Hello,

We repair pump shafts, valve bodies and rollers for mines and oil fields, in small depots near the sites, and we build our own depot equipment. We need a CNC machine that clads worn steel parts and welds round seams by TIG with cold wire, work we now do by hand. We will build 20 a year.

Parts are 60 to 400 mm in diameter. Those held by the chuck alone weigh up to 300 kg, with the centre of gravity up to 150 mm in front of the chuck's face. We clad flat faces up to 250 mm above the chuck, and shafts from 120 mm to 1 m along from it. A long shaft's free end bears down with up to 4 kN. The weld pool must lie level in both jobs. Surface speed is 150 to 1,000 mm/min. On shafts we weave up to 50 mm wide and follow 5 mm of run-out either way. The step from bead to bead must hold within 0.5 mm.

Please use the chuck we stock: three jaws, 560 mm across, 123 mm thick, about 175 kg, with a 440 by 8 mm recess in its back and six M16 on 465 mm. Our control cabinet (size 24B plugs) and 400 A source (EN 60974-12 plugs, wire of 1.0 and 1.2 mm) stand beside the machine.

It gets 2.7 by 2.9 m of floor, everything that moves included, and 2.5 m of headroom. Our forklift takes 2,000 kg, and our lorry lashings hook into ISO 1161 corner castings. The axes may draw 4.2 kW at 220 V, single phase. The air carries grinding dust and spatter. One stop button must end motion, arc and wire, and nothing may drop or swing.

We cut, weld, turn, mill, grind and paint in-house, and buy castings, forgings, mouldings, extrusions, gears, heat treatment, plating and electronics from regular suppliers. Parts and labour should stay below €35,000 a machine.

Regards

## Design

**Two jobs, one level pool**

A flat face wants its axis upright and a shaft wants it level. With a fixed level spindle, the torch would have to weld faces sideways, and the pool would run down. So the chuck tilts through 90 degrees and the torch always points down.

The heaviest part that the chuck holds alone is a steel billet 400 mm across and about 300 mm long, which is 300 kg. The chuck's face stands 335 mm from the tilt axis, so the billet asks 300 × 9.81 × 0.485 = 1,430 N m. Chuck, faceplate, bearing and box bring that to about 2,200 N m.

The tilt axis is 855 mm high. The tilting box's lowest corner swings on a radius of 499 mm, which leaves about 90 mm over the positioner's base plate.

**Where the torch must reach**

With a 3 mm arc, the electrode's tip stands at 888 mm over a level 60 mm shaft, and at 1,443 mm over a face 250 mm above the chuck. That is 555 mm of height. Along the bed it must run from the upright spindle to 1 m beyond the tilted chuck.

A bridge with a vertical ram is the first alternative. With the tip raised to 1,500 mm, a torch of 240, a stroke of 540, some 200 of guide and a motor of 140 mm, it is about 2,620 mm high. The headroom is 2,500, and a bridge also hinders crane loading. A column that travels beside the work, with a boom across it, stays lower and leaves the chuck open from above.

Travel is 1,500 mm, lift 540 and boom 280. At home the boom moves the electrode along a radius of the table, from 20 mm past its centre to 260 mm out.

**A bed under the forklift's limit**

A cast bed needs a pattern that 20 machines a year repay slowly, so the bed is welded from 60 × 100 × 4 mm tube and 12 mm plate in S235. A 25 mm deck could be milled directly, but it adds 2.3 × 1.55 × 0.013 × 7,850 = 364 kg and takes an estimated 1,700 kg past 2,000. Instead, pads are welded on, 8 mm thick under the rails, and only these pads are milled. The feet are bought ISO 1161 castings, for the lashings.

**Holding and tilting 300 kg**

The box hangs between two hollow pedestals of 10 mm plate. A double worm drive at about 40 % efficiency would need some 2,300:1 from a 2.39 N m motor, and its backlash grows with wear. A 10:1 planetary stage and a 201:1 cycloidal reducer give 2.39 × 2,010 × 0.75 = 3,600 N m. At the tilt's 1 rpm the reducer may carry 2,700 N m. The reducer's own bearings carry the far side. A self-aligning 2210 bearing carries the near side and floats endways, so weld and heat errors don't load it.

**Turning slowly, and leading 400 A away**

The surface speeds mean 0.12 rpm at 400 mm and 5.3 rpm at 60 mm. A 60:1 gearbox and a 20-tooth pinion on a 120-tooth slewing ring make 360:1, so the motor runs between 43 and 1,910 rpm. A long spindle in two bearings would need its own housings and gear; the ring is bearing and gear in one. The 600 N m available turns 300 kg held 150 mm off centre, which asks 441 N m.

Welding current would pit the ring's balls. Two brushes of 250 A each run on a copper ring under the faceplate and take it round them. Phenolic plates, 2 mm thick, insulate the work support.

**Column, lift and boom**

The column is a 200 × 200 × 8 mm tube. The lifted parts weigh about 100 kg and hang 320 mm in front of its centre, which bends it by 0.03 mm at the boom. A 100 × 5 tube would bend about 0.4 mm, and the lift motor couldn't hang inside it.

A 25 × 5 mm ball screw lifts the saddle. The weight asks 981 × 0.005 / 2π = 0.8 N m. A 4 N m spring-applied brake sits on the screw itself, so a broken belt can't drop the boom. Tilt and rotation have motor brakes. The boom moves level and has none.

For travel, a ball screw would need end bearings and a cover over its whole length. A module 2 rack tucks in beside the rail cover. Its teeth's designed backlash takes about 0.2 mm of the 0.5 mm allowed on the bead step; the gearbox's play comes on top and has to be added up. The motor and its 30:1 gearbox give 2.39 × 30 × 0.9 / 0.028 = 2,300 N.

The boom is an 80 × 180 × 6 mm tube on two size 20 rails. At its tip, two like aluminium slides give 80 mm of arc height and 60 mm of weave, so that only the small head moves while the arc follows run-out. Their screws lock themselves.

**Holding up the free end**

A carriage on its own rails carries two ball units on sloping blocks. Balls let the shaft turn and creep endways; plain rollers would resist the creep. Slots and a 134 mm screw-jack stroke suit 60 to 400 mm. At 400 mm each ball bears about 3.2 kN from a 4 kN shaft. Two ribs raise the platform's second moment of area from 27,000 to 163,000 mm⁴.

**Made by twenties**

Flat pieces are laser or plasma cut, frames are welded, and fits are machined after welding. Bearing pieces are turned from C45, and the guide yokes and most of the head are milled from 6061. Pinions are hobbed in 42CrMo4 and hardened. Five axes share one 750 W servo size. Motors, gearboxes, guides, screws, torch and feeder are bought.

**Leads, dust and service**

One 24B plug serves the positioner, whose leads hang in a loop to the tilting box. Two more on the deck feed an enclosed drag chain to the column, and smaller chains follow the lift and the boom. The lead of the support's safety switch is clipped along the deck to the signal plug. Steel covers lie over the bed rails, and yokes reach under their lips. Cloth bellows close the lift and the boom. The gear guard's nose draws off to grease the ring gear, and the brushes change from below.

**Order of building**

The welded bed gets its rails, rack, covers and the support's safety switch. The far pedestal and its drive follow, then the box, then the near pedestal. Both pedestals are dowelled once the tilt axis is true. Faceplate and chuck go on next, then carriage and column, then boom and head. The support, built on the bench, comes last.

**Check against the brief**

- Diameter 60 to 400 mm: met. At 60 mm the torch has only 8 mm of downward travel left.
- 300 kg: met, about 2,200 of 2,700 N m.
- Faces 250 mm above the chuck: met, the tip rises to 310 mm.
- Shafts from 120 mm to 1 m: met, out to 1,165 mm.
- 4 kN at the free end: within the 10 kN jack, but 3.2 kN on a 38 mm ball presses with about 2,900 N/mm² (Hertz) and dents a soft shaft. The shaft's end needs a hardened sleeve, which isn't in the model yet; the ball units are to be tested with it.
- Level pool: met by the tilt.
- Surface speed: met on shafts, 0.1 to 8 rpm. On faces, 1,000 mm/min is missed inside a 40 mm circle, where it would need more than 8 rpm. There the boom must lay straight beads with the table still, one half of the circle after the other, at up to 18 mm/s or 1,080 mm/min; that program has to be written and tried.
- Weave: met on shafts, 60 mm. On faces that slide moves along the bead, so the heavier boom must weave.
- Run-out of 5 mm: met, with 8 mm at the worst place.
- Bead step: to be tested.
- Chuck, plugs and both wires: met, with a 440 mm register, six M16 on 465 mm, 24B and EN 60974-12 sockets and a 1.6 mm bore in the wire guide.
- 400 A: the brushes take 500 A, but the 3.2 mm electrode drawn is at or past its limit; a 4 mm one and a torch rated for 400 A must be chosen.
- Floor: met, 2.42 by 2.59 m with the pendant's lead. Headroom: met, 2.21 m.
- Mass: 1,700 kg estimated, to be weighed. Lashing: the hooks fit the castings, but one M12 screw holds each casting, so the pull is to be tested.
- Power: not shown. Five servos at full load give 5 × 0.75 = 3.75 kW at their shafts, which leaves 0.45 kW of the 4.2 for losses, slides and brakes. The controller must keep them from all pulling fully at once, and the draw has to be measured.
- Dust and spatter: to be tested; the rack has no cover, so the carriage carries a brass brush on each side of the pinion to sweep the teeth.
- Stop: brakes or self-locking screws hold every axis that could drop or swing; to be tested. The pendant's stop button must also cut the source and the wire feeder; that circuit has yet to be drawn.
- Cost: not costed; parts and hours must be summed against the €35,000 before release. Cut plate, shared servos and bought motion parts serve it.

One trade-off and two hazards remain. The bed stands on its corners, and 3 kN of column at mid-span bends one side tube with 300 mm of deck (4.4 million mm⁴) by about 0.7 mm; the arc-height slide takes that up. The controller, not a stop, keeps the boom above the chuck. Safety switches on lift, travel and tilt must cut the drives before the two meet, even if the controller errs; their positions have to be worked out. With the support at the chuck end and fully raised, the swinging box would clear it by only about 7 mm, a gap that can crush a hand. So the support has to be pushed back before tilting: a safety switch at the far end of its rails keeps the tilt drive off, and its brake on, until the support stands there. The model below still lacks the switches that part boom and chuck, the hardened sleeve, the 400 A torch with its 4 mm electrode, the stop circuit and the straight-bead program; it can't be released without them.

design.py (build123d, millimetres) builds the pieces and their assembly, and ends with product, the parts list, where each made piece names the folder of its shop programs. Part 1 of 6:

FILE: design.py
"""CNC TIG overlay and girth welding machine: a tilting chuck, a travelling column with its boom, and a work support on one bed."""

import math
from collections import defaultdict
from functools import cache

from build123d import *


def grid(us, vs):
    return [(u, v) for u in us for v in vs]


def square(du, dv, u=0, v=0):
    return grid((u - du / 2, u + du / 2), (v - dv / 2, v + dv / 2))


def polar(r, angle):
    return (r * math.cos(math.radians(angle)), r * math.sin(math.radians(angle)))


def circle(d, count, start=0):
    return [polar(d / 2, start + 360 * k / count) for k in range(count)]


def shift(points, du=0, dv=0):
    return [(u + du, v + dv) for u, v in points]


def row(length, pitch):
    """Evenly spaced places about the middle of a length."""
    count = int((length - 30) // pitch)
    return [pitch * (k - count / 2) for k in range(count + 1)]


# ---- Standard sizes
PITCH = {3: 0.5, 4: 0.7, 5: 0.8, 6: 1, 8: 1.25, 10: 1.5, 12: 1.75, 16: 2}
CLEAR = {3: 3.4, 4: 4.5, 5: 5.5, 6: 6.6, 8: 9, 10: 11, 12: 13.5, 16: 17.5}
HEAD = {3: 5.5, 4: 7, 5: 8.5, 6: 10, 8: 13, 10: 16, 12: 18, 16: 24}
KEY = {3: 2.5, 4: 3, 5: 4, 6: 5, 8: 6, 10: 8, 12: 10, 16: 14}
# Profile guides by size: rail width, rail height, screw, counterbore depth, screw pitch; block length, width, height, holes, thread depth
RAIL = {25: (23, 22, 6, 9, 60), 20: (20, 17.5, 5, 8.5, 60), 15: (15, 10, 3, 4.5, 40)}
BLOCK = {25: (84, 48, 36, square(35, 35), 6), 20: (77, 44, 30, square(36, 32), 6), 15: (58.8, 32, 16, square(25, 25), 4)}  # HGL25CA, HGH20CA, MGN15H
SHOULDER = 3.5  # the datum edge beside a rail's seat
SERVO_HOLES, SERVO_PILOT, SERVO_SHAFT = circle(90, 4, 45), 70, 19  # 80 mm servo flange
# Planetary gearboxes by frame: body, pilot, screw, holes, shaft, shaft length
GEARBOX = {90: (90, 56, 6, circle(74, 4, 45), 22, 58), 70: (70, 40, 5, circle(52, 4, 45), 14, 46)}
COLLAR, KEY_W, KEY_TOP, KEYWAY = 8, 6, 13.5, 13.8  # gearbox shaft: its collar, and a DIN 6885 key
NEMA_HOLES, NEMA_PILOT = square(31, 31), 22  # NEMA 17
PULLEY_D, PULLEY_L, BELT_W, BELT_SPAN = 33.9, 30, 15, 155  # HTD 5M, 22 teeth, belt 420 long
SWITCH_D, SWITCH_L, LONG_SWITCH_L, SWITCH_GAP, SWITCH_NUT_T = 12, 50, 80, 2, 4  # M12 x 1 proximity switches that reach 4
GLAND_D, GLAND_PITCH, GLAND_THREAD, GLAND_NUT_T = 20, 1.5, 8, 4  # M20 x 1.5 cable gland
FLAT = 1  # on a shaft, under its set screw
PARALLEL_KEY, KEY_L = {14: (5, 2, 2.3), 19: (6, 2.5, 2.8)}, 16  # DIN 6885 by shaft: width, height over the shaft, depth of the hub's keyway
PEG_D, PEG_L = 20, 40
FLAG_L = PEG_L + 10  # a peg with its screw head, as the target of a switch
SWITCH_BEYOND = 12  # from a target at the end of its range to the limit switch, which trips between there and the hard stop
HOOK_D, HOOK_L, HOOK_HEAD = 12, 40, (18, 9)  # ISO 7379 shoulder screw: its head keeps the pendant on
DOWEL_D, DOWEL_TIGHT = 10, 9.98
BUMP_W, BUMP_L, OVERRUN = 30, 50, 5  # the hard stops of travel and lift stand a little beyond each range
LEAD_IN, PLAY, HOUSING_PLAY, REGISTER_PLAY = 0.5, 0.02, 0.05, 0.03  # the chamfer of a seat; off the radius of a spigot

# ---- Bed
BED_L, BED_W, DECK, DECK_T = 2300, 1550, 250, 12
TUBE_W, TUBE_H, TUBE_WALL, TUBE_R = 60, 100, 4, 6
FOOT_L, FOOT_W, FOOT_H = 178, 162, 118  # ISO 1161
PAD_T, CORNER_PAD, MID_PAD, PAD_OUT = 20, (140, 160), 80, 65
TUBE_Z = FOOT_H + PAD_T + TUBE_H / 2
RIB_X = (520, 1100, 1680)  # ribs over the middle pads
CORNERS = square(BED_L - CORNER_PAD[0], BED_W + 2 * PAD_OUT - CORNER_PAD[1], BED_L / 2, BED_W / 2)
FOOT_BOLT = 48
SPINDLE_Y, COLUMN_Y, SUPPORT_GAUGE, COLUMN_GAUGE = 500, 1330, 330, 290
SUPPORT_RAILS = (SPINDLE_Y - SUPPORT_GAUGE / 2, SPINDLE_Y + SUPPORT_GAUGE / 2)
COLUMN_RAILS = (COLUMN_Y - COLUMN_GAUGE / 2, COLUMN_Y + COLUMN_GAUGE / 2)
DECK_SEAM = COLUMN_RAILS[0]  # the two deck plates meet under a rail pad
SUPPORT_TRACK, COLUMN_TRACK = (920, 2296), (4, 2296)
RAIL_PAD_W, RAIL_PAD_T, RAIL_GAP = 40, 8, 20  # each rail lies on a pad that is milled after welding
RAIL_Z = DECK + RAIL_PAD_T
COVER_W, COVER_LIP, COVER_T, COVER_BEND, COVER_TOP, COVER_END_T, COVER_HOLES = 75, 28, 2, 4, 312, 12, 44
YOKE_W, YOKE_Z, YOKE_TOP, YOKE_EAR, YOKE_HAT, YOKE_FLOOR, YOKE_WEB = 112, 262, 318, 14, 62, 280, 7
YOKE_SCREW_Y, YOKE_GAP = (YOKE_W - YOKE_EAR) / 2, BLOCK[25][1] + 1
RACK_X, RACK_L, RACK_Y, RACK_Z, RACK_W, RACK_MODULE = 15, 1600, 1250, 280, 20, 2
RACK_HOLES = [(x, 7) for x in row(RACK_L, 190)]
EARTH_AT, EARTH_HOLES = (2244, 1040), [(0, -8), (0, 8)]  # a clamp for the workshop's earth strap
LIFTING_PLUG = (2280, 1260)  # a screw closes the thread for a lifting eye
DECK_LUG, BOX_LUG, COLUMN_LUG, SADDLE_LUG, BEAM_LUG, LUG_L = (260, 1010), (-50, 120), (75, 600), (160, -130), (-70, -74), 22  # protective earth
BASE_X, BASE_Y, BASE_T = (10, 600), (6, 994), 15

# ---- Positioner: sizes from where the tilt axis crosses the spindle
TILT_X, TILT_Z = 445, 855
PED_BACK, PED_FRONT, PED_TOP, PED_CHAMFER, PED_T, PED_PLATE, PED_RIM, PED_BEND = -405, 125, 145, 85, 92, 10, 6, 8
PED_IN = 366
PED_OUT, PED_MID = PED_IN + PED_T, (PED_BACK + PED_FRONT) / 2
PED_FOOT = (570, 160, 12)
PED_BOTTOM = DECK + BASE_T + PED_FOOT[2] - TILT_Z
PED_BOLTS, PED_DOWELS = grid((-230, -75, 75, 230), (-65, 65)), [(-150, -65), (150, 65)]  # the dowels are reamed in once the tilt axis is true
PED_FEET = [(TILT_X + PED_MID, SPINDLE_Y + side * (PED_IN + PED_T / 2)) for side in (-1, 1)]
CAP_D, CAP_T, CAP_WEB, CAP_HOLES, HOUSING_D, HOUSING_FLANGE = 136, 5, 4, circle(122, 4, 45), 110, 7
BEARING_BORE, BEARING_SEAT, BEARING_D, BEARING_W, BEARING_IN, BEARING_FLOAT = 50, 50.02, 90, 23, 10, 1  # self-aligning bearing 2210, free to float in its housing
FLANGE_T, TRUNNION_D, TRUNNION_HOLES, DRIVE_HOLES = 30, 60, circle(104, 8, 22.5), circle(112, 12, 15)  # spigots and screws
DRIVE_SEAT_D, DRIVE_SINK = 140, 1  # the drive flange's seat is faced after welding, square to the tilt axis
RV_D, RV_FLANGE, RV_FLANGE_T, RV_NOSE, RV_L, RV_HOLES = 202, 238, 18, 13, 104, circle(222, 12, 15)  # size 160 cycloidal reducer
RV_RATIO = 201
RV_FACE = PED_IN - RV_FLANGE_T - RV_NOSE
ADAPTER_D, ADAPTER_L, ADAPTER_HOLES = 180, PED_OUT - RV_FACE - RV_L, circle(160, 4, 45)
FLAG_R, FLAG_ANGLE, TILT_RANGE = 138, -59, 90
TILT_FLAG, TILT_BEYOND = polar(FLAG_R, FLAG_ANGLE), math.degrees(SWITCH_BEYOND / FLAG_R)
TILT_SWITCHES = [polar(FLAG_R, FLAG_ANGLE - tilt) for tilt in (-TILT_BEYOND, TILT_RANGE + TILT_BEYOND)]
STOP_W, STOP_L, STOP_GAP, STRIKER_X, STRIKER_Z = 40, 50, 16, (-270, 350), -100  # the hard stops stand about three degrees beyond each end
TILT_STOPS = [(STRIKER_X[0], STRIKER_Z - STOP_W - STOP_GAP), (STRIKER_Z - STOP_W - STOP_GAP, -STRIKER_X[1])]
GLAND_AT, GLAND_W, GLAND_HOLES, GLAND_WAYS = (-210, -455), 120, square(100, 100), square(44, 44)
PEDESTAL_WAYS = [(-205, -115), (-245, -115), (-345, -385), (20, -455)]  # glands for the tilt motor, its encoder, the pendant and the work sense lead
RETURN_SOCKET = (-65, -455)
PENDANT_AT, HOOKS = (-265, -35), [(-300, 73), (-230, 73)]
BOX_BACK, BOX_FRONT, BOX_W, BOX_BOTTOM, BOX_TOP, BOX_TOP_T, BOX_WALL = -305, 480, 600, -135, 120, 20, 12
BOX_CEILING = BOX_TOP - BOX_TOP_T
BOX_RIBS, BOX_RIB_H, BOX_WAYS = (-205, 205), 120, shift(GLAND_WAYS, 60, 200)  # the leads enter where the tilt keeps their distance from the pedestal's glands
BOX_SCREW_X = (-260, -30, 200, 435)
BOX_SCREWS = grid(BOX_SCREW_X, (-(BOX_W - BOX_WALL) / 2, (BOX_W - BOX_WALL) / 2))
SLEW_MODULE, SLEW_TEETH, SPINDLE_TEETH, SLEW_H, SLEW_INNER_H = 4, 120, 20, 60, 45
SLEW_BORE, SLEW_SEAT_D, SLEW_SINK = 300, 376, 3  # the ring stands in a groove that is milled after welding, and centres on its inner wall
SLEW_Z = BOX_TOP - SLEW_SINK
SLEW_INNER_HOLES, SLEW_OUTER_HOLES, SLEW_DOWELS = circle(336, 12, 15), circle(404, 12, 15), circle(404, 2, 0)
PINION_X, PINION_L, PINION_HUB = SLEW_MODULE * (SLEW_TEETH + SPINDLE_TEETH) / 2, 51, 42
GUARD_R, GUARD_NOSE, GUARD_HALF, GUARD_CORNER, GUARD_H, GUARD_T = 275, 425, 185, 50, 50, 2
GUARD_ANGLE, GUARD_START, GUARD_BORE = 42, 206.5, 466
NOSE_POSTS, LID_POSTS = [(380, -130), (380, 130)], [polar(260, a) for a in (60, 135, -135, -60)]
GUARD_POSTS = NOSE_POSTS + LID_POSTS
SKIRT_D, SKIRT_T, PLATE_D, PLATE_T, PLATE_SINK = 580, 15, 720, 20, 11  # too large for the lathe: cut from ground plate, clocked in on the ring and dowelled
PLATE_Z = SLEW_Z + SLEW_H + SKIRT_T
CHUCK_Z = PLATE_Z + PLATE_T
CHUCK_D, CHUCK_H, CHUCK_TURN, SPINDLE_BORE = 560, 123, 13.5, 170
REGISTER_D, REGISTER_T, CHUCK_RECESS, CHUCK_HOLES = 440, 6, 8, circle(465, 6, 30)  # DIN 6350 chuck back: a recess of 440 x 8, six M16 on 465
REGISTER_HOLES, REGISTER_DOWELS = circle(320, 4, 45), circle(320, 2, 0)
RING_D, RING_T, RING_HOLES, BRUSHES, BRUSH_HOLES = 284, 5, circle(252, 4, 0), circle(206, 2, 0), [(0, -34), (0, 34)]
BRUSH, BRUSH_HOLDER, BRUSH_WINDOW, BRUSH_CORNER = (25, 40), (35, 50), (39, 54), 5  # IEC 60136 brush, its long side along the track
INDEX_AT = (0, 131)  # more than its diameter clear of the slewing ring's bore
WORK_D = 100

# ---- Column: x and y from its centre, z from the floor
COLUMN_X, COLUMN_W, COLUMN_WALL, COLUMN_R, COLUMN_TOP = 215, 200, 8, 12, 1830
CARRIAGE_L, CARRIAGE_W, CARRIAGE_T, CARRIAGE_MID = 420, 412, 20, -5
CARRIAGE_TOP = YOKE_TOP + CARRIAGE_T
COLUMN_YOKE_L, COLUMN_YOKE_MID, COLUMN_BLOCKS, COLUMN_YOKE_SCREWS = 396, 5, (-150, 150), (-180, -60, 60, 180)
CARRIAGE_SCREWS = [(x + COLUMN_YOKE_MID, y - COLUMN_Y + s * YOKE_SCREW_Y) for x in COLUMN_YOKE_SCREWS for y in COLUMN_RAILS for s in (-1, 1)]
TRAVEL, TRAVEL_TEETH = 1500, 28
TRAVEL_MOTOR = (-165, RACK_Y + RACK_W - RACK_MODULE + RACK_MODULE * TRAVEL_TEETH / 2 - COLUMN_Y)
TRAVEL_SWITCH = (-165, 60)
RACK_BRUSH, RACK_BRISTLES, RACK_BRUSH_HOLES = (12, 28, 38), 12, [(0, -8), (0, 8)]  # the bristles are drawn bent back, just clear of the teeth; free, they reach 5 further
RACK_BRUSHES = [(TRAVEL_MOTOR[0] + x, RACK_Y + RACK_W + 0.2 + RACK_BRISTLES + RACK_BRUSH[1] / 2 - COLUMN_Y) for x in (-42, 42)]
TRAVEL_DOGS = [(COLUMN_X + TRAVEL_SWITCH[0] + x, COLUMN_Y + TRAVEL_SWITCH[1]) for x in (-SWITCH_BEYOND, TRAVEL + SWITCH_BEYOND)]
TRAVEL_STOPS = grid((COLUMN_X + COLUMN_YOKE_MID + COLUMN_YOKE_L / 2 + TRAVEL + OVERRUN,), [y + (YOKE_W - BUMP_W) / 2 for y in COLUMN_RAILS])
COLUMN_FOOT, COLUMN_FOOT_MID, COLUMN_BOLTS = (280, 350, 20), 25, grid((-90, 10, 135), (-150, 150))
COLUMN_Z = CARRIAGE_TOP + COLUMN_FOOT[2]
GUSSET_X, GUSSET = (-45, 65), (70, 160, 10)
FACE_T, FACE_W, FACE_Z, TONGUE_W = 12, 290, 835, 60
FACE_X = COLUMN_W / 2 + FACE_T
LIFT_PAD, LIFT_GAUGE, SILL_T, LIFT_RANGE = 30, 210, 10, (-440, 100)  # behind the bellows
LIFT_RAIL_L = COLUMN_TOP - FACE_Z - SILL_T - 5
LIFT_RAIL_Z = FACE_Z + SILL_T + LIFT_RAIL_L / 2
# Ball screws by size: nut body, nut length, flange, flats, nut holes, journal; bearing unit width, centre height, height, length
SCREW = {25: (40, 41, 62, 48, circle(51, 4, 45), 17), 20: (36, 41, 58, 44, circle(47, 4, 45), 15)}
UNIT = {25: (86, 39, 64, 35), 20: (70, 28, 48, 27)}  # BK17 and BK15
FIXED_HOLES, FLOATING_HOLES = {25: square(19, 68), 20: square(15, 54)}, [(0, -34), (0, 34)]
SCREW_LEAD, NUT_FLANGE_T, HOUSING_L, SEAT_D = 5, 10, 40, 14
LIFT_SCREW_X = FACE_X + UNIT[25][1]
FIXED_Z, FLOATING_Z = 1805, 860
BRAKE_D, BRAKE_L, BRAKE_FLANGE, BRAKE_HUB, BRAKE_HOLES = 87, 42, 6, 18, circle(72, 3, 60)  # size 06 spring-applied brake, on the lift screw's lower end
CIRCLIP_GROOVE, CIRCLIP_T = 13.4, 1  # DIN 471, for a shaft of 14
CAP_PLATE_T, MOTOR_PLATE_T = 12, 8
HEAD_Z = COLUMN_TOP + CAP_PLATE_T
LIFT_MOTOR_X = LIFT_SCREW_X - BELT_SPAN
LIFT_PULLEY_Z = HEAD_Z + MOTOR_PLATE_T + 1
MOTOR_PLATE_HOLES, HOOD_POSTS = square(70, 140, LIFT_MOTOR_X), square(160, 160)
HOOD_H, HOOD_T = 50, 3
JUNCTION_Z, JUNCTION, JUNCTION_HOLES, LID_HOLES = 860, (200, 300, 90), square(150, 250), square(188, 288)
BOARD_HOLES = square(150, 90) + grid((-20,), (-32, 32))
BOARD, BOARD_PLUG_Y, TERMINAL, TERMINAL_Y, TERMINAL_HOLES = (160, 100, 1.6), 42, (132, 16, 40), 90, [(-72, 0), (72, 0)]
STRIP_ROW, BOARD_ROW, GLAND_L = 32, 68, 18  # the glands' heights over the box's back: one row faces the terminal strips, the other's leads pass over them to the board
BOARD_TRUNK_X, BOARD_SENSE_X, BOARD_PLUG_H = -35, 60, 8
BOARD_PLUGS = {name: -62 + 18 * k for k, name in enumerate(("lift low", "lift high", "boom home", "arc home", "weave home", "travel ends"))}  # the switches' plugs, along the upper edge
# The junction box has a gland for each lead: up or down, its place across the box, its row, the lead's diameter
JUNCTION_GLANDS = {
    "power trunk": (-1, -62, STRIP_ROW, 18), "travel motor": (-1, 5, STRIP_ROW, 9), "lift brake": (-1, 33, STRIP_ROW, 5), "column earth": (-1, 60, STRIP_ROW, 3),
    "signal trunk": (-1, BOARD_TRUNK_X, BOARD_ROW, 12), "travel ends": (-1, BOARD_PLUGS["travel ends"], BOARD_ROW, 4), "work sense": (-1, BOARD_SENSE_X, BOARD_ROW, 6),
    "lift motor": (1, -62, STRIP_ROW, 9), "boom motor": (1, -39, STRIP_ROW, 9), "arc height": (1, -17, STRIP_ROW, 8), "weave": (1, 5, STRIP_ROW, 8), "feeder": (1, 27, STRIP_ROW, 8),
    "boom earth": (1, 46, STRIP_ROW, 3), "saddle earth": (1, 63, STRIP_ROW, 3),
    **{name: (1, BOARD_PLUGS[name], BOARD_ROW, 4) for name in ("lift low", "lift high", "boom home")}, "electrode sense": (1, BOARD_SENSE_X, BOARD_ROW, 4),
}
FOLD, BELLOWS_T, BELLOWS_FRONT, BELLOWS_HALF, BELLOWS_BACK = 19.5, 0.5, 198, 167, 135  # they close to 35 below and 33 above the saddle, where the hard stops leave 47 and 72
LOWER_FOLDS, UPPER_FOLDS, BOOM_FOLDS = 19, 21, (11, 22)  # the upper folds are doubled, to span the lift's stroke
FRAME_FRONT, FRAME_HALF = BELLOWS_FRONT - FOLD - BELLOWS_T, BELLOWS_HALF - FOLD - BELLOWS_T

# ---- Saddle and boom: x from the saddle's back, y from the column's centre, z from the boom's centre
SADDLE_X, BOOM_Z = FACE_X + LIFT_PAD + BLOCK[25][2], 1512
SADDLE_T, SADDLE_W, SADDLE_BOTTOM, SADDLE_TOP, FRAME_T, CHEEK_T = 20, 350, -182, 203, 3, 2
LIFT_BLOCKS = grid((-LIFT_GAUGE / 2, LIFT_GAUGE / 2), (-120, 140))
LIFT_FLAG = (133, 0)
LIFT_SWITCHES = [(LIFT_FLAG[0], BOOM_Z + z + way * SWITCH_BEYOND) for z, way in zip(LIFT_RANGE, (-1, 1))]
LIFT_NUT_Z, LIFT_NUT_HOLES = -127, square(64, 20)
LIFT_STOPS = [(y, BOOM_Z + LIFT_NUT_Z + z + way * (OVERRUN + HOUSING_L / 2 + BUMP_W / 2)) for z, way, out in zip(LIFT_RANGE, (-1, 1), (48, 37)) for y in (-out, out)]  # they meet the nut's housing
FRAME_HOLES, CHEEK_HOLES = grid((SADDLE_T / 2,), (-140, 0, 140)), grid((SADDLE_T / 2,), (-160, 180))
BOOM_GAUGE, BOOM_PAD, SPACER = 110, 30, (45, 50, 44)
BOOM_BLOCKS = square(270, BOOM_GAUGE)
BOOM_RAIL_X = SADDLE_T + SPACER[0] + BLOCK[20][2]
BEAM_X = BOOM_RAIL_X + RAIL_PAD_T
BEAM_W, BEAM_H, BEAM_WALL, BEAM_R, BEAM_Y, END_T, BOOM_RANGE = 80, 180, 6, 9, (-605, 415), 12, (-20, 260)
BEAM_L, BEAM_MID, BEAM_FACE = BEAM_Y[1] - BEAM_Y[0], sum(BEAM_Y) / 2, BEAM_X + BEAM_W
BOOM_RAIL_L, END_H = BEAM_L - 30, 194
BOOM_SCREW_X, BOOM_MOTOR_X = SADDLE_T + UNIT[20][1], 67
BOOM_MOTOR_Z = math.sqrt(BELT_SPAN**2 - (BOOM_MOTOR_X - BOOM_SCREW_X) ** 2)
BOOM_MOTOR_Y, BOOM_PLATE, BOOM_PULLEY_Y, BOOM_FIXED_Y, BOOM_NUT_Y, BOOM_SCREW_END = -60, (88, 12, 90), -106, -42, 65, 365
BOOM_SCREW_L = BOOM_SCREW_END - BOOM_FIXED_Y - UNIT[20][3] / 2
BOOM_PLATE_HOLES = [(BOOM_MOTOR_Y - BOOM_PLATE[1] / 2, BOOM_MOTOR_Z + z) for z in (-39, 39)]
BOOM_PLATE_EAR, BOOM_PLATE_WAIST, NUT_STRIP = 22, 56, (8, 16, 94)  # the belt is tensioned from the front, by two screws into a strip behind the saddle
BOOM_NUT_HOLES, BOOM_SWITCH = square(22, 51), (65, 0)
BOOM_BELLOWS_BACK, BOOM_BELLOWS_FOLD = 5, 14.5
TRAY_T, TRAY_FRONT, TRAY_LIP, TRAY_Y = 2, 241, 28, (-595, 385)
TRAY_HOLES = grid((BEAM_X + BEAM_W / 2,), (-500, -220, 60, 340))
PICK_OFF, PICK_OFF_AT, PICK_OFF_HOLES = (20, 70, 22), (195, -140), [(0, -25), (0, 25)]
HANGER_AT, HANGER_D, HANGER_RISE, HANGER_ARM, HANGER_LEAN, HANGER_BEND = (135, -558), 12, 625, 60, 35, 18
FEEDER_AT, FEEDER_SLOPE, FEEDER_W, BRACKET_T = (118, 474, -42), 50, 180, 6
BRACKET_HOLES, FEEDER_HOLES = square(110, 36, 100, 62), grid((-60, 60), (90, 250))

# ---- Drag chains: width, height, pitch, links in the bend, wall
BIG_CHAIN, SMALL_CHAIN = (100, 90, 60, 6, 1.5), (45, 28, 29, 8, 1.5)
CHAIN_END_T, CHAIN_CHEEK, CHAIN_PIN_SPAN, CHAIN_PIN_HEAD = 6, 3, 50, (15, 1)
CHAIN_Y, CHAIN_BEND_X, CHAIN_LINKS = 1058, 1383, (8, 19)
LIFT_CHAIN_Y, LIFT_CHAIN_Z, LIFT_CHAIN_LINKS = 223, 1088, (6, 9)
BOOM_CHAIN_X, BOOM_CHAIN_Y, BOOM_CHAIN_LINKS = 211, 335, (8, 9)
ARM_T, CLIP_T = 6, 5
ARM_X, ARM_HOLES_UP, CLIP_W = (-35, 85), grid((-15, 65), (35, 75)), 44
HOSE_D, HOSE_CLIP_D, HOSE_CLIP_W, HOSE_CLIP_T, HOSE_CLIP_REACH = 28, 34, 15, 1.6, 25  # DIN 3016 rubber-lined clip
CARRIAGE_HOSE_CLIP, COLUMN_HOSE_CLIP = (-205, 20), (65, 565)  # they carry the hose pack from the large chain round the column

# ---- Where the cabinet and the welding source plug in
CONNECTOR_HOLES, SURFACE_HOLES, CONNECTOR_HOOD = square(130, 32), square(132, 45), 56  # size 24B housings: for a window, and for a closed deck
BULKHEAD_H, SURFACE_H, SIDE_GLAND = 31, 56, (82, 30)
DECK_CONNECTORS = [(100, 1028), (100, 1090)]  # power and signal
SOCKET_D, SOCKET_FLANGE, SOCKET_L, SOCKET_HOLES = 32, 6, 47, [(-24, 0), (24, 0)]  # EN 60974-12 welding socket 70 to 95
SERVICE_AT, SERVICE, SERVICE_T, SERVICE_HOLES = (660, 995), (50, 84, 106), 6, [(34, -24), (34, 24)]
SERVICE_SOCKET, COUPLINGS, COUPLING_L = (0, 80), grid((-26, 0, 26), (38,)), 26  # welding current; argon, water flow and return

# ---- Welding head
HEAD_X, HEAD_UP, HEAD_SPACER = 127, 13, (60, 35, 70)
HEAD_SPACER_HOLES = [(0, -22), (0, 22)]
SLIDE_L, SLIDE_W, SLIDE_FLOOR, SLIDE_WALL, SLIDE_AXIS, SLIDE_H, SLIDE_RAIL_L = 160, 60, 10, 10, 36, 59, 149
SLIDE_CAR, SLIDE_HOLES, SLIDE_LEAD = (50, 44), square(30, 42), 2
SLIDE_NUT_HOLES = [(-8, 0), (8, 0)]
SLIDE_END_T, SLIDE_END_HOLES, SLIDE_STOP, SLIDE_STOP_L = 8, grid((-20, 20), (SLIDE_FLOOR / 2,)), (0, 52), 20  # the stop screw meets the carriage 43 from the middle
JOURNAL_D, BUSH_D = 6, 10  # the lead screw's tip
HOME_SWITCH, HOME_AT, HOME_HOLES = (26, 12, 12), (52, 23.5), [(-9, 0), (-1, 0)]  # it sees the guide block 37 from the middle
ARC_RANGE, WEAVE_RANGE = (-40, 40), (-30, 30)
ARM_PLATE, ARM_L, CLAMP_W, CLAMP_H, TORCH_D, TORCH_DROP, TORCH_TURN = (56, 10, 44), 50, 42, 22, 30, 165, 15
ARM_OFFSET = COLUMN_X + SADDLE_X + HEAD_X - TILT_X  # with the column at home, the boom moves the electrode along a radius of the table
ARM_HOLES = [(-10, 0), (10, 0)]
WIRE_CLAMP_Z, WIRE_POST_Y, WIRE_POST, WIRE_POST_L, WIRE_CHEEK = 116, -52, 12, 100, 3
WIRE_ANGLE, WIRE_AIM, WIRE_STICKOUT, GUIDE_D, GUIDE_L = 30, (-2, -3), 15, 6, 85  # the wire passes under the nozzle to the pool's front edge, from the electrode's tip
SWIVEL, SWIVEL_ARM, SWIVEL_FOOT = (12, 32, 16), 14, 10  # the guide's angle is set about the lower knob
WIRE_POST_X = (SWIVEL[0] + WIRE_POST) / 2

# ---- Support: x and y from its centre, z from the floor
SUPPORT_X, SUPPORT_L, SUPPORT_W, SUPPORT_BASE, SUPPORT_WALL, SUPPORT_H, SUPPORT_TOP_T, WINDOW = 1287, 192, 356, (448, 20), 10, 145, 15, 210
SUPPORT_Z = YOKE_TOP + SUPPORT_BASE[1]
SUPPORT_TOP = SUPPORT_Z + SUPPORT_H + SUPPORT_TOP_T
SUPPORT_BLOCKS, SUPPORT_YOKE_SCREWS = (-52, 52), (-70, -30, 30, 70)
SUPPORT_SCREWS = grid(SUPPORT_YOKE_SCREWS, (-SUPPORT_GAUGE / 2 - YOKE_SCREW_Y, SUPPORT_GAUGE / 2 + YOKE_SCREW_Y))
CLAMP_BLOCK, CLAMP_Z, CLAMP_HOLES = (100, 22, 25), 271, [(-35, 0), (35, 0)]
POSTS, POST_D, POST_L, POST_WASHER = square(96, 250), 25, 255, 3
BUSH_HOLES, JACK_HOLES, JACK_WORM, JACK_H = circle(51, 4, 45), square(90, 104), (-32, 42), 92  # LMF25 bushing
PLATFORM, PLATFORM_Z, PLATFORM_SLOT = (185, 425, 12), 685, (40, 180)  # slots and stroke centre work of 60 to 400 on the tilted spindle
SLOT_W, RIB, RIB_GAUGE, RIB_TAPER = 16, (8, 400, 25), 62, (70, 8)  # two ribs carry the balls' spreading load to the jack
INSULATOR_T, SLEEVE_D = 2, 15  # the ball blocks are insulated, so that no welding current leaves the work through them
VEE_Y, VEE, VEE_SLOPE, VEE_LOW, VEE_FOOT = 147, (100, 100, 122), 38, 52, (140, 112, 10)
VEE_HOLES, BALL_CUP, BALL_DROP, BALL_HOLES = [(-32, 0), (32, 0)], (56, 24), 7, circle(78, 3, 90)
VEE_FOOT_OUT = (VEE_FOOT[1] - VEE[1]) / 2
WHEEL_X, WHEEL_D = 112, 145
PARK_BRACKET, PARK_HOLES = (45, 50, 95), [(30, -16), (30, 16)]  # for the safety switch at the far end of the support's rails
PARK_AT, PARK_Z = (2266, 746), SUPPORT_Z - SUPPORT_BASE[1] / 2  # it looks at the edge of the support's base
PARK_LEAD_D, PARK_LEAD_Y, LEAD_CLIP_D, LEAD_CLIP_W, LEAD_CLIP_T, LEAD_CLIP_REACH = 4, 1119, 7, 12, 1, 11  # its lead passes between the large chain and the column's yoke
LEAD_CLIPS = [(x, PARK_LEAD_Y + LEAD_CLIP_REACH) for x in (500, 940, 1380, 1820)] + [(PARK_AT[0] - LEAD_CLIP_REACH, 940)]

WAYS = {"+X": (1, 0, 0), "-X": (-1, 0, 0), "+Y": (0, 1, 0), "-Y": (0, -1, 0), "+Z": (0, 0, 1), "-Z": (0, 0, -1)}
UP, DOWN = (Align.CENTER, Align.CENTER, Align.MIN), (Align.CENTER, Align.CENTER, Align.MAX)
CUT = Mode.SUBTRACT


# ---- Features
def at(x=0, y=0, z=0, way="+Z", turn=0):
    """A place whose z axis points that way."""
    return Plane((x, y, z), (0, 1, 0) if way[1] == "X" else (1, 0, 0), WAYS[way]).location * Rot(0, 0, turn)


def point(way, level, u, v):
    """Patterns are (y, z) on a face across X, (x, z) across Y and (x, y) across Z."""
    return {"X": (level, u, v), "Y": (u, level, v), "Z": (u, v, level)}[way[1]]


def spots(way, level, points, frame=Location()):
    return [frame * at(*point(way, level, u, v), way) for u, v in points]


def block(xs, ys, zs, mode=Mode.ADD):
    with Locations((sum(xs) / 2, sum(ys) / 2, sum(zs) / 2)):
        Box(abs(xs[1] - xs[0]), abs(ys[1] - ys[0]), abs(zs[1] - zs[0]), mode=mode)


def both(size):
    return (-size / 2, size / 2)


def boss(way, level, points, d, height):
    with Locations(*spots(way, level, points)):
        Cylinder(d / 2, height, align=UP)


def drill(way, level, points, d, depth):
    """Holes into the face that looks that way."""
    with Locations(*spots(way, level, points)):
        Cylinder(d / 2, depth, align=DOWN, mode=CUT)


def bore_seat(way, level, points, d, depth):
    """A fitting bore with its lead-in."""
    drill(way, level, points, d, depth)
    with Locations(*spots(way, level, points)):
        Cone(d / 2, d / 2 + LEAD_IN, LEAD_IN, align=DOWN, mode=CUT)


def blind_tap(way, level, points, d, depth):
    """A thread of that depth; its tap drill goes three pitches further and ends in its point."""
    core, end = round(d - PITCH[d] + 0.01, 1), depth + 3 * PITCH[d]
    drill(way, level, points, d, depth)
    drill(way, level, points, core, end)
    with Locations(*[s * Pos(0, 0, -end) for s in spots(way, level, points)]):
        Cone(0, core / 2, core / 2 / math.tan(math.radians(59)), align=DOWN, mode=CUT)


def countersink(way, level, points, d, depth):
    """For an ISO 10642 screw."""
    drill(way, level, points, CLEAR[d], depth)
    with Locations(*spots(way, level, points)):
        Cone(d / 2, 1.12 * d, 0.62 * d, align=DOWN, mode=CUT)


def counterbore(way, level, points, d, sink, depth):
    drill(way, level, points, CLEAR[d], depth)
    drill(way, level, points, HEAD[d] + 1, sink)


def lay(plane, sketch, start, end, mode=Mode.ADD):
    """Extrudes a sketch that lies in that plane, between two levels of the axis across it."""
    axis = Vector(*(abs(c) for c in plane.z_dir))
    extrude(Pos(axis * start) * plane.location * sketch, end - start, dir=axis, mode=mode)


def outline(points, radii=None):
    """A polygon; radii: {corner's number: its radius}."""
    with BuildSketch() as s:
        Polygon(*points, align=None)
        for k, r in (radii or {}).items():
            fillet(s.vertices().sort_by_distance((*points[k], 0))[0], r)
    return s.sketch


def strip(points, t, r):
    """The section of a bent sheet: the points run along one face, with the metal on their left; r is the inside radius."""
    face = [Vector(p) for p in points]
    ways = [(b - a).normalized() for a, b in zip(face, face[1:])]
    lefts = [Vector(-w.Y, w.X) for w in ways]
    other = [p + (m + n) * (t / (1 + m.dot(n))) for p, m, n in zip(face, [lefts[0], *lefts], [*lefts, lefts[-1]])]
    radii = {}
    for k in range(1, len(face) - 1):
        turns_left = ways[k - 1].cross(ways[k]).Z > 0
        radii[k], radii[2 * len(face) - 1 - k] = (r + t, r) if turns_left else (r, r + t)
    return outline([(p.X, p.Y) for p in face + other[::-1]], radii)


def spin(profile, mode=Mode.ADD):
    """Revolves a profile of (radius, z) about Z."""
    revolve(Plane.XZ * outline(profile), Axis.Z, mode=mode)


def broken(profile, size=LEAD_IN):
    """The profile, drawn anticlockwise, with a chamfer on each outside corner."""
    out = []
    for a, b, c in zip([profile[-1], *profile], profile, [*profile[1:], profile[0]]):
        back, on = (Vector(a) - Vector(b)).normalized(), (Vector(c) - Vector(b)).normalized()
        out += [(b[0] + w.X * size, b[1] + w.Y * size) for w in (back, on)] if b[0] > 0 and on.cross(back).Z > 0.99 else [b]
    return out


def box_tube(w, h, wall, r):
    with BuildSketch() as s:
        RectangleRounded(w, h, r)
        RectangleRounded(w - 2 * wall, h - 2 * wall, r - wall, mode=CUT)
    return s.sketch


BACKLASH = 0.05  # of a module, on each wheel


def spur_gear(module, teeth):
    """A 20 degree involute wheel with a tooth on +X."""
    pitch, angle = module * teeth / 2, math.radians(20)
    base, tip, root = pitch * math.cos(angle), pitch + module, pitch - 1.25 * module

    def half(r):
        roll = math.acos(min(base / r, 1))
        return math.degrees((math.pi / 2 - BACKLASH) / teeth + math.tan(angle) - angle - math.tan(roll) + roll)

    start = max(base, root)
    blend = min(module / 2, start - root)
    foot = half(start) + math.degrees(blend / root)
    radii = [start + (tip - start) * f for f in (0, 0.08, 0.25, 0.5, 0.75, 1)]
    edges = []
    for k in range(teeth):
        mid, step = 360 * k / teeth, 360 / teeth
        for side in (-1, 1):
            flank = [polar(r, mid + side * half(r)) for r in radii]
            edges.append(Edge.make_spline([Vector(p) for p in flank]) if teeth < 60 else Edge.make_three_point_arc(flank[0], flank[3], flank[-1]))
            if root < base:
                toe = Vector(polar(root + blend, mid + side * half(base)))
                edges.append(Edge.make_tangent_arc(toe, -toe, polar(root, mid + side * foot)))
                if blend < start - root:
                    edges.append(Edge.make_line(toe, flank[0]))
        edges.append(Edge.make_three_point_arc(polar(tip, mid - half(tip)), polar(tip, mid), polar(tip, mid + half(tip))))
        edges.append(Edge.make_three_point_arc(polar(root, mid + foot), polar(root, mid + step / 2), polar(root, mid + step - foot)))
    return Face(Wire(edges))


def threads(way, level, points, d, depth, male=False, pitch=None):
    """The threads of a bought unit, from the face that looks that way."""
    sign = 1 if way[0] == "+" else -1
    return [{"male": male, "d": d, "pitch": pitch or PITCH[d], "from": point(way, level, u, v), "to": point(way, level - sign * depth, u, v)} for u, v in points]


def swap(points):
    return [(v, u) for u, v in points]


def around(pattern, centres):
    return [p for u, v in centres for p in shift(pattern, u, v)]


# ---- Screws
def labelled(part, label):
    part.label = label
    return part


def socket(across, top, depth):
    with BuildSketch() as s:
        RegularPolygon(across / 2, 6, major_radius=False)
    lay(Plane.XY, s.sketch, top - depth, top, CUT)


@cache
def cap_screw(d, length):
    with BuildPart() as p:
        spin([(0, -length), (d / 2 - 0.4, -length), (d / 2, 0.4 - length), (d / 2, 0), (HEAD[d] / 2, 0), (HEAD[d] / 2, 0.9 * d), (HEAD[d] / 2 - 0.1 * d, d), (0, d)])
        socket(KEY[d], d, 0.55 * d)
    return labelled(p.part, f"ISO4762 M{d}x{length}")


@cache
def button_screw(d, length):
    head, high = {3: 5.7, 4: 7.6, 5: 9.5, 6: 10.5, 8: 14}[d], 0.55 * d
    with BuildPart() as p:
        spin([(0, -length), (d / 2, -length), (d / 2, 0), (head / 2, 0), (head / 2, 0.15 * high), (0.42 * head, 0.55 * high), (0.42 * d, high), (0, high)])
        socket(0.62 * d, high, 0.35 * d)
    return labelled(p.part, f"ISO7380 M{d}x{length}")


@cache
def sunk_screw(d, length):
    with BuildPart() as p:
        spin([(0, -length), (d / 2, -length), (d / 2, -0.62 * d), (1.12 * d, 0), (0, 0)])
        socket(0.62 * d, 0, 0.4 * d)
    return labelled(p.part, f"ISO10642 M{d}x{length}")


@cache
def set_screw(d, length):
    with BuildPart() as p:
        Cylinder(d / 2, length, align=DOWN)
        socket(d / 2, 0, d / 2)
    return labelled(p.part, f"ISO4026 M{d}x{length}")


@cache
def washer(bore, d, t):
    with BuildPart() as p:
        Cylinder(d / 2, t, align=UP)
        drill("+Z", t, [(0, 0)], bore, t)
    return p.part


def hexagon(across, start, end):
    with BuildSketch() as s:
        RegularPolygon(across / 2, 6, major_radius=False)
    lay(Plane.XY, s.sketch, start, end)


def make_clamp_bolt():
    with BuildPart() as p:
        hexagon(13, 0, 5.3)
        spin([(0, -70), (3.4, -70), (4, -69.4), (4, 0), (0, 0)])
    return labelled(p.part, "ISO4017 M8x70")


def make_hanger_nut():
    with BuildPart() as p:
        hexagon(18, 0, 6)
        drill("+Z", 6, [(0, 0)], HANGER_D, 6)
    return labelled(p.part, "ISO4035 M12")


def dowel(length):
    with BuildPart() as p:
        spin(broken([(0, 0), (DOWEL_D / 2, 0), (DOWEL_D / 2, length), (0, length)], 1))
    return labelled(p.part, f"ISO2338 {DOWEL_D}x{length}")


def make_hook():
    """Its shoulder on z = 0."""
    d, high = HOOK_HEAD
    with BuildPart() as p:
        spin([(0, -16), (5, -16), (5, 0), (HOOK_D / 2, 0), (HOOK_D / 2, HOOK_L), (d / 2, HOOK_L), (d / 2, HOOK_L + high - 1), (d / 2 - 1, HOOK_L + high), (0, HOOK_L + high)])
        socket(6, HOOK_L + high, 5)
    return p.part


@cache
def make_spacer():
    with BuildPart() as p:
        hexagon(10, 0, GUARD_H)
        boss("-Z", 0, [(0, 0)], 6, 10)
        drill("+Z", GUARD_H, [(0, 0)], 6, 14)
    return p.part


# ---- Bought motion parts
@cache
def guide_rail(size, length):
    w, h, screw, sink, _ = RAIL[size]
    with BuildPart() as p:
        block(both(length), both(w), (0, h))
        for side in (-1, 1):
            block(both(length), (side * w / 2, side * (w / 2 - h / 8)), (0.68 * h, 0.86 * h), CUT)
        counterbore("+Z", h, rail_holes(size, length), screw, sink, h)
    return p.part


def rail_holes(size, length):
    return [(x, 0) for x in row(length if size > 15 else length + 10, RAIL[size][4])]


def rail_screws(size, length, places):
    return [s for place in places for s in spots("+Z", RAIL[size][1] - RAIL[size][3], rail_holes(size, length), place)]


@cache
def guide_block(size):
    w, h, screw = RAIL[size][:3]
    length, width, top, holes, depth = BLOCK[size]
    with BuildPart() as p:
        block(both(0.72 * length), both(width), (h / 4 if size > 15 else 4, top))
        block(both(length), both(width - 2), (h / 4 if size > 15 else 4, top - 1))
        block(both(length), both(w + 0.1), (0, h + 0.05), CUT)
        for side in (-1, 1):
            block(both(length), (side * (w / 2 + 1), side * (w / 2 - h / 8 + 0.05)), (0.68 * h + 0.05, 0.86 * h - 0.05))
        drill("+Z", top, holes, screw, depth)
    return p.part


def block_threads(size):
    return threads("+Z", BLOCK[size][2], BLOCK[size][3], RAIL[size][2], BLOCK[size][4])


def flat(d, zs):
    block((d / 2 - FLAT, d), both(d), zs, CUT)


def key(d, z, mode=Mode.ADD):
    """A round-ended key, or its pocket, on the -X side of a shaft."""
    w, proud, _ = PARALLEL_KEY[d]
    with BuildSketch() as s:
        with Locations((0, z)):
            SlotOverall(KEY_L, w, rotation=90)
    lay(Plane.YZ, s.sketch, -d / 2 - proud, w - d / 2 - proud, mode)


def keyway(d, zs):
    w, _, depth = PARALLEL_KEY[d]
    block((-d / 2 - depth, 0), both(w + 0.03), zs, CUT)


def make_key():
    """About its shaft."""
    with BuildPart() as p:
        key(SEAT_D, 0)
    return p.part


def servo_length(brake):
    return 175 if brake else 140


@cache
def servo(brake=False):
    """Flange on z = 0, body below, the power and encoder plugs toward +X."""
    length = servo_length(brake)
    with BuildPart() as p:
        lay(Plane.XY, outline([(-40, -40), (40, -40), (40, 40), (-40, 40)], dict.fromkeys(range(4), 5)), -10, 0)
        block(both(80), both(80), (30 - length, -10))
        for u, v in square(65, 65):
            block((u - 8.5, u + 8.5), (v - 8.5, v + 8.5), (-length, -10), CUT)
        spin([(0, -length), (33, -length), (36, 3 - length), (36, 30 - length), (0, 30 - length)])
        boss("+Z", 0, [(0, 0)], SERVO_PILOT, 3)
        block((38, 54), both(26), (36 - length, 60 - length))
        block((34, 50), both(20), (4 - length, 24 - length))
        drill("+Z", 0, SERVO_HOLES, CLEAR[6], 10)
    return p.part


def make_lift_servo():
    """With the room for its rotor."""
    with BuildPart() as p:
        add(servo())
        drill("+Z", 3, [(0, 0)], SERVO_SHAFT + 0.1, 118)
        drill("+Z", -25, [(0, 0)], 45, 70)
    return p.part


def make_lift_rotor():
    with BuildPart() as p:
        spin([(0, -110), (SERVO_SHAFT / 2, -110), (SERVO_SHAFT / 2, -94.9), (22, -94.9), (22, -25.1), (SERVO_SHAFT / 2, -25.1), (SERVO_SHAFT / 2, 35), (0, 35)])
        flat(SERVO_SHAFT, (7, 35))
        key(SERVO_SHAFT, 23)
    return p.part


def make_brake():
    """Its flange on z = 0, the magnet below."""
    with BuildPart() as p:
        spin([(13, -BRAKE_L), (BRAKE_D / 2 - 2, -BRAKE_L), (BRAKE_D / 2, 2 - BRAKE_L), (BRAKE_D / 2, 0), (13, 0), (13, 0.1 - BRAKE_FLANGE), (27, 0.1 - BRAKE_FLANGE), (27, -BRAKE_FLANGE - 6.1), (13, -BRAKE_FLANGE - 6.1)])
        drill("+Z", 0, BRAKE_HOLES, CLEAR[4], BRAKE_L)
    return p.part


def make_brake_rotor():
    """The lined disc on its hub, from z = 0 down."""
    with BuildPart() as p:
        spin([(SEAT_D / 2 + 0.01, -BRAKE_HUB), (12, -BRAKE_HUB), (12, -6), (26, -6), (26, 0), (SEAT_D / 2 + 0.01, 0)])
        keyway(SEAT_D, (-BRAKE_HUB, 0))
    return p.part


ANGLE_DROP, ANGLE_REACH, ADAPTER_T = 112, 42, 36


@cache
def gearbox(frame, length, angled=False):
    """Output face on z = 0, body below. A right-angle one takes its motor from +X."""
    d, pilot, screw, holes, shaft, _ = GEARBOX[frame]
    with BuildPart() as p:
        spin([(0, -length), (d / 2, -length), (d / 2, -16), (d / 2 - 1, -15), (d / 2, -14), (d / 2, -1), (d / 2 - 1, 0), (pilot / 2, 0), (pilot / 2, 4), (0, 4)])
        if angled:
            block(both(2 * ANGLE_REACH), both(2 * ANGLE_REACH), (-ANGLE_DROP - ANGLE_REACH, -length))
        drill("+Z", 0, holes, screw, 13)
        drill("+Z", 4, [(0, 0)], shaft + 8.1, 34.1)
        drill("+Z", -30, [(0, 0)], d - 20, 20.1)
    return p.part


@cache
def make_motor_flange():
    """The gearbox's input flange: the gearbox on z = 0, the servo below."""
    with BuildPart() as p:
        lay(Plane.XY, outline([(-40, -40), (40, -40), (40, 40), (-40, 40)], dict.fromkeys(range(4), 5)), -ADAPTER_T, 14 - ADAPTER_T)
        spin([(0, 14 - ADAPTER_T), (39, 14 - ADAPTER_T), (35, 0), (0, 0)])
        drill("-Z", -ADAPTER_T, [(0, 0)], SERVO_PILOT + 0.04, 4)
        drill("-Z", -ADAPTER_T, SERVO_HOLES, 6, 14)
    return p.part


@cache
def output_shaft(frame):
    """With its planet carrier; the large one is keyed and tapped, the small one is keyed and has a flat."""
    d, _, _, _, shaft, length = GEARBOX[frame]
    collar = COLLAR if frame == 90 else 5
    with BuildPart() as p:
        spin([(0, -50), (d / 2 - 11, -50), (d / 2 - 11, -30.1), (shaft / 2 + 4, -30.1), (shaft / 2 + 4, collar), (shaft / 2, collar), (shaft / 2, length - 0.5), (shaft / 2 - 0.5, length), (0, length)])
        if frame == 90:
            block((0, KEY_TOP), both(KEY_W - 0.03), (COLLAR + 5, length - 5))
            drill("+Z", length, [(0, 0)], 8, 22)
        else:
            flat(shaft, (length - PULLEY_L, length))
            key(shaft, length - PULLEY_L / 2)
    return p.part


def make_reducer_case():
    """The cycloidal reducer's output face is z = 0, its input side +Z."""
    with BuildPart() as p:
        spin([(69.1, 3), (RV_D / 2, 3), (RV_D / 2, RV_NOSE), (RV_FLANGE / 2, RV_NOSE), (RV_FLANGE / 2, RV_NOSE + RV_FLANGE_T), (RV_D / 2 - 0.02, RV_NOSE + RV_FLANGE_T), (RV_D / 2 - 0.02, RV_L), (69.6, RV_L), (69.1, RV_L - 0.5), (69.1, 50.1), (74.1, 50.1), (74.1, 19.9), (69.1, 19.9)])
        drill("-Z", RV_NOSE, RV_HOLES, CLEAR[10], RV_FLANGE_T)
        drill("+Z", RV_L, ADAPTER_HOLES, 8, 18)
    return p.part


def make_reducer_output():
    with BuildPart() as p:
        spin([(TRUNNION_D / 2, 1), (TRUNNION_D / 2 + 1, 0), (69, 0), (69, 20), (74, 20), (74, 50), (69, 50), (69, RV_L - 2), (20.05, RV_L - 2), (20.05, 8), (TRUNNION_D / 2, 8)])
        drill("-Z", 0, DRIVE_HOLES, 12, 26)
    return p.part


INPUT_TOP = PED_OUT - RV_FACE - COLLAR


def make_reducer_input():
    with BuildPart() as p:
        spin([(CLEAR[8] / 2, 44), (20, 44), (20, INPUT_TOP), (11.01, INPUT_TOP), (11.01, INPUT_TOP - PINION_L), (CLEAR[8] / 2, INPUT_TOP - PINION_L)])
        block((0, KEYWAY), both(KEY_W), (INPUT_TOP - PINION_L, INPUT_TOP), CUT)
    return p.part


def make_bearing_inner():
    with BuildPart() as p:
        spin(broken([(BEARING_BORE / 2, 0), (32, 0), (32, 4), (37, 8), (37, BEARING_W - 8), (32, BEARING_W - 4), (32, BEARING_W), (BEARING_BORE / 2, BEARING_W)], 1))
    return p.part


def make_bearing_outer():
    with BuildPart() as p:
        spin(broken([(33, 0), (BEARING_D / 2, 0), (BEARING_D / 2, BEARING_W), (33, BEARING_W), (33, BEARING_W - 4), (37.05, BEARING_W - 7.9), (37.05, 7.9), (33, 4)], 1))
    return p.part


def make_slewing_inner():
    with BuildPart() as p:
        spin([(SLEW_BORE / 2, 0), (186, 0), (186, 18), (191, 23), (191, 29), (186, 34), (186, SLEW_INNER_H), (SLEW_BORE / 2, SLEW_INNER_H)])
        drill("+Z", SLEW_INNER_H, SLEW_INNER_HOLES, CLEAR[10], SLEW_INNER_H)
    return p.part


def make_slewing_outer():
    with BuildPart() as p:
        lay(Plane.XY, spur_gear(SLEW_MODULE, SLEW_TEETH), 10, 43)
        boss("+Z", 43, [(0, 0)], 456, SLEW_H - 43)
        spin([(0, 0), (186.5, 0), (186.5, 18.43), (191.05, 22.98), (191.05, 29.02), (186.5, 33.57), (186.5, SLEW_H), (0, SLEW_H)], CUT)
        drill("+Z", SLEW_H, SLEW_OUTER_HOLES, 10, 22)
        drill("+Z", SLEW_H, SLEW_DOWELS, DOWEL_D, 14)
    return p.part


def make_rack():
    """Its back on y = 0, a gap under the pinion."""
    step, line, lean = math.pi * RACK_MODULE, RACK_W - RACK_MODULE, math.tan(math.radians(20))
    first = (COLUMN_X + TRAVEL_MOTOR[0] - RACK_X) % step - RACK_L / 2
    gaps = [first + k * step for k in range(int(RACK_L / step) - 1)]
    half = step / 4 + BACKLASH * RACK_MODULE / 2
    root, mouth = half - 1.25 * RACK_MODULE * lean, half + RACK_MODULE * lean
    teeth = [q for x in gaps[::-1] for q in ((x + mouth, RACK_W), (x + root, line - 1.25 * RACK_MODULE), (x - root, line - 1.25 * RACK_MODULE), (x - mouth, RACK_W))]
    with BuildPart() as p:
        lay(Plane.XY, outline([(-RACK_L / 2, 0), (RACK_L / 2, 0), (RACK_L / 2, RACK_W), *teeth, (-RACK_L / 2, RACK_W)]), 0, RACK_W)
        drill("+Z", RACK_W, RACK_HOLES, CLEAR[6], RACK_W)
    return p.part


LOCKNUT_L = 11

def ball_screw(size, length, seat, tail=0):
    """z = 0 is the shoulder at the fixed bearing: the journal and the pulley seat above, the ball track below; a tail is a second journal, with the brake's seat beyond it."""
    journal, neck, hub = SCREW[size][5] / 2, UNIT[size][3] + LOCKNUT_L + 1, -length - tail - BRAKE_HUB
    groove = [(SEAT_D / 2, hub - CIRCLIP_T - 0.1), (CIRCLIP_GROOVE / 2, hub - CIRCLIP_T - 0.1), (CIRCLIP_GROOVE / 2, hub), (SEAT_D / 2, hub)]
    end = [(0, hub - 4), (SEAT_D / 2, hub - 4), *groove, (SEAT_D / 2, -length - tail), (journal, -length - tail), (journal, -length)] if tail else [(0, -length)]
    with BuildPart() as p:
        spin([*end, (size / 2, -length), (size / 2, 0), (journal, 0), (journal, neck), (SEAT_D / 2, neck), (SEAT_D / 2, seat), (0, seat)])
        flat(SEAT_D, (seat - PULLEY_L, seat))
        key(SEAT_D, seat - PULLEY_L / 2, CUT)
        if tail:
            key(SEAT_D, hub + BRAKE_HUB / 2, CUT)
        else:
            drill("-Z", -length, [(0, 0)], 8, 18)
    return p.part


@cache
def ball_nut(size):
    """The flange's bearing face on z = 0, the body above."""
    d, length, flange, flats, holes, _ = SCREW[size]
    with BuildPart() as p:
        spin([(size / 2 + 0.03, -NUT_FLANGE_T), (flange / 2, -NUT_FLANGE_T), (flange / 2, 0), (d / 2 - 0.02, 0), (d / 2 - 0.02, length), (size / 2 + 0.03, length)])
        block(both(flats), both(flange), (-NUT_FLANGE_T, length), Mode.INTERSECT)
        drill("+Z", 0, holes, CLEAR[6], NUT_FLANGE_T)
    return p.part


def bearing_unit(size, length, holes, hole_d, journal):
    """A ball screw's bearing block along Z, with its foot toward -X."""
    w, centre, h, _ = UNIT[size]
    with BuildPart() as p:
        block((-centre, 0.3 * (h - centre) + 8), both(w), both(length))
        block((-centre, h - centre), both(2 * (h - centre)), both(length))
        drill("+Z", length / 2, [(0, 0)], journal + 8.1, length)
        drill("+Z", length / 2 - 5, [(0, 0)], journal + 18.1, length - 10)
        drill("-X", -centre, swap(holes), hole_d, h)
    return p.part


def unit_shoulder(size):
    return 0.3 * (UNIT[size][2] - UNIT[size][1]) + 8


def bearing_unit_ring(length, journal):
    with BuildPart() as p:
        spin([(journal / 2, -length / 2), (journal / 2 + 4, -length / 2), (journal / 2 + 4, 5.05 - length / 2), (journal / 2 + 9, 5.05 - length / 2), (journal / 2 + 9, length / 2 - 5.05), (journal / 2 + 4, length / 2 - 5.05), (journal / 2 + 4, length / 2), (journal / 2, length / 2)])
    return p.part


def locknut(journal):
    with BuildPart() as p:
        boss("+Z", 0, [(0, 0)], journal + 7, 2)
        block(both(journal + 7), both(journal + 7), (2, LOCKNUT_L))
        drill("+Z", LOCKNUT_L, [(0, 0)], journal, LOCKNUT_L)
    return p.part


HUB_D, HUB_L = 30, 10


@cache
def pulley(bore):
    """Hub from z = 0, then the teeth between their flanges; teeth left undrawn."""
    with BuildPart() as p:
        spin([(bore / 2 + 0.01, 0), (HUB_D / 2, 0), (HUB_D / 2, HUB_L), (20, HUB_L), (20, HUB_L + 1.5), (PULLEY_D / 2, HUB_L + 1.5), (PULLEY_D / 2, PULLEY_L - 1.5), (20, PULLEY_L - 1.5), (20, PULLEY_L), (bore / 2 + 0.01, PULLEY_L)])
        drill("+X", HUB_D / 2, [(0, HUB_L / 2)], 5, HUB_D / 2)
        keyway(bore, (0, PULLEY_L))
    return p.part


@cache
def make_belt():
    """From a pulley on the Z axis to one on +X."""
    with BuildPart() as p:
        with BuildSketch(Plane.XY.offset((HUB_L + PULLEY_L - BELT_W) / 2)):
            with Locations((BELT_SPAN / 2, 0)):
                SlotCenterToCenter(BELT_SPAN, PULLEY_D + 4.4)
                SlotCenterToCenter(BELT_SPAN, PULLEY_D, mode=CUT)
        extrude(amount=BELT_W)
    return p.part


@cache
def make_switch(length=SWITCH_L):
    """Its sensing face on z = 0."""
    with BuildPart() as p:
        spin([(0, -length), (4, -length), (4, 4 - length), (SWITCH_D / 2, 4 - length), (SWITCH_D / 2, -3), (5, -3), (5, 0), (0, 0)])
    return p.part


def make_switch_nut():
    with BuildPart() as p:
        hexagon(17, 0, SWITCH_NUT_T)
        drill("+Z", SWITCH_NUT_T, [(0, 0)], SWITCH_D, SWITCH_NUT_T)
    return p.part


def make_stepper():
    with BuildPart() as p:
        lay(Plane.XY, outline([(-21, -17), (-17, -21), (17, -21), (21, -17), (21, 17), (17, 21), (-17, 21), (-21, 17)]), -40, 0)
        boss("+Z", 0, [(0, 0)], NEMA_PILOT, 2)
        block(both(16), (-27, -21), (-38, -28))
        drill("+Z", 0, NEMA_HOLES, CLEAR[3], 40)
        drill("+Z", 2, [(0, 0)], 8.1, 38)
        drill("+Z", -8, [(0, 0)], 22, 22)
    return p.part
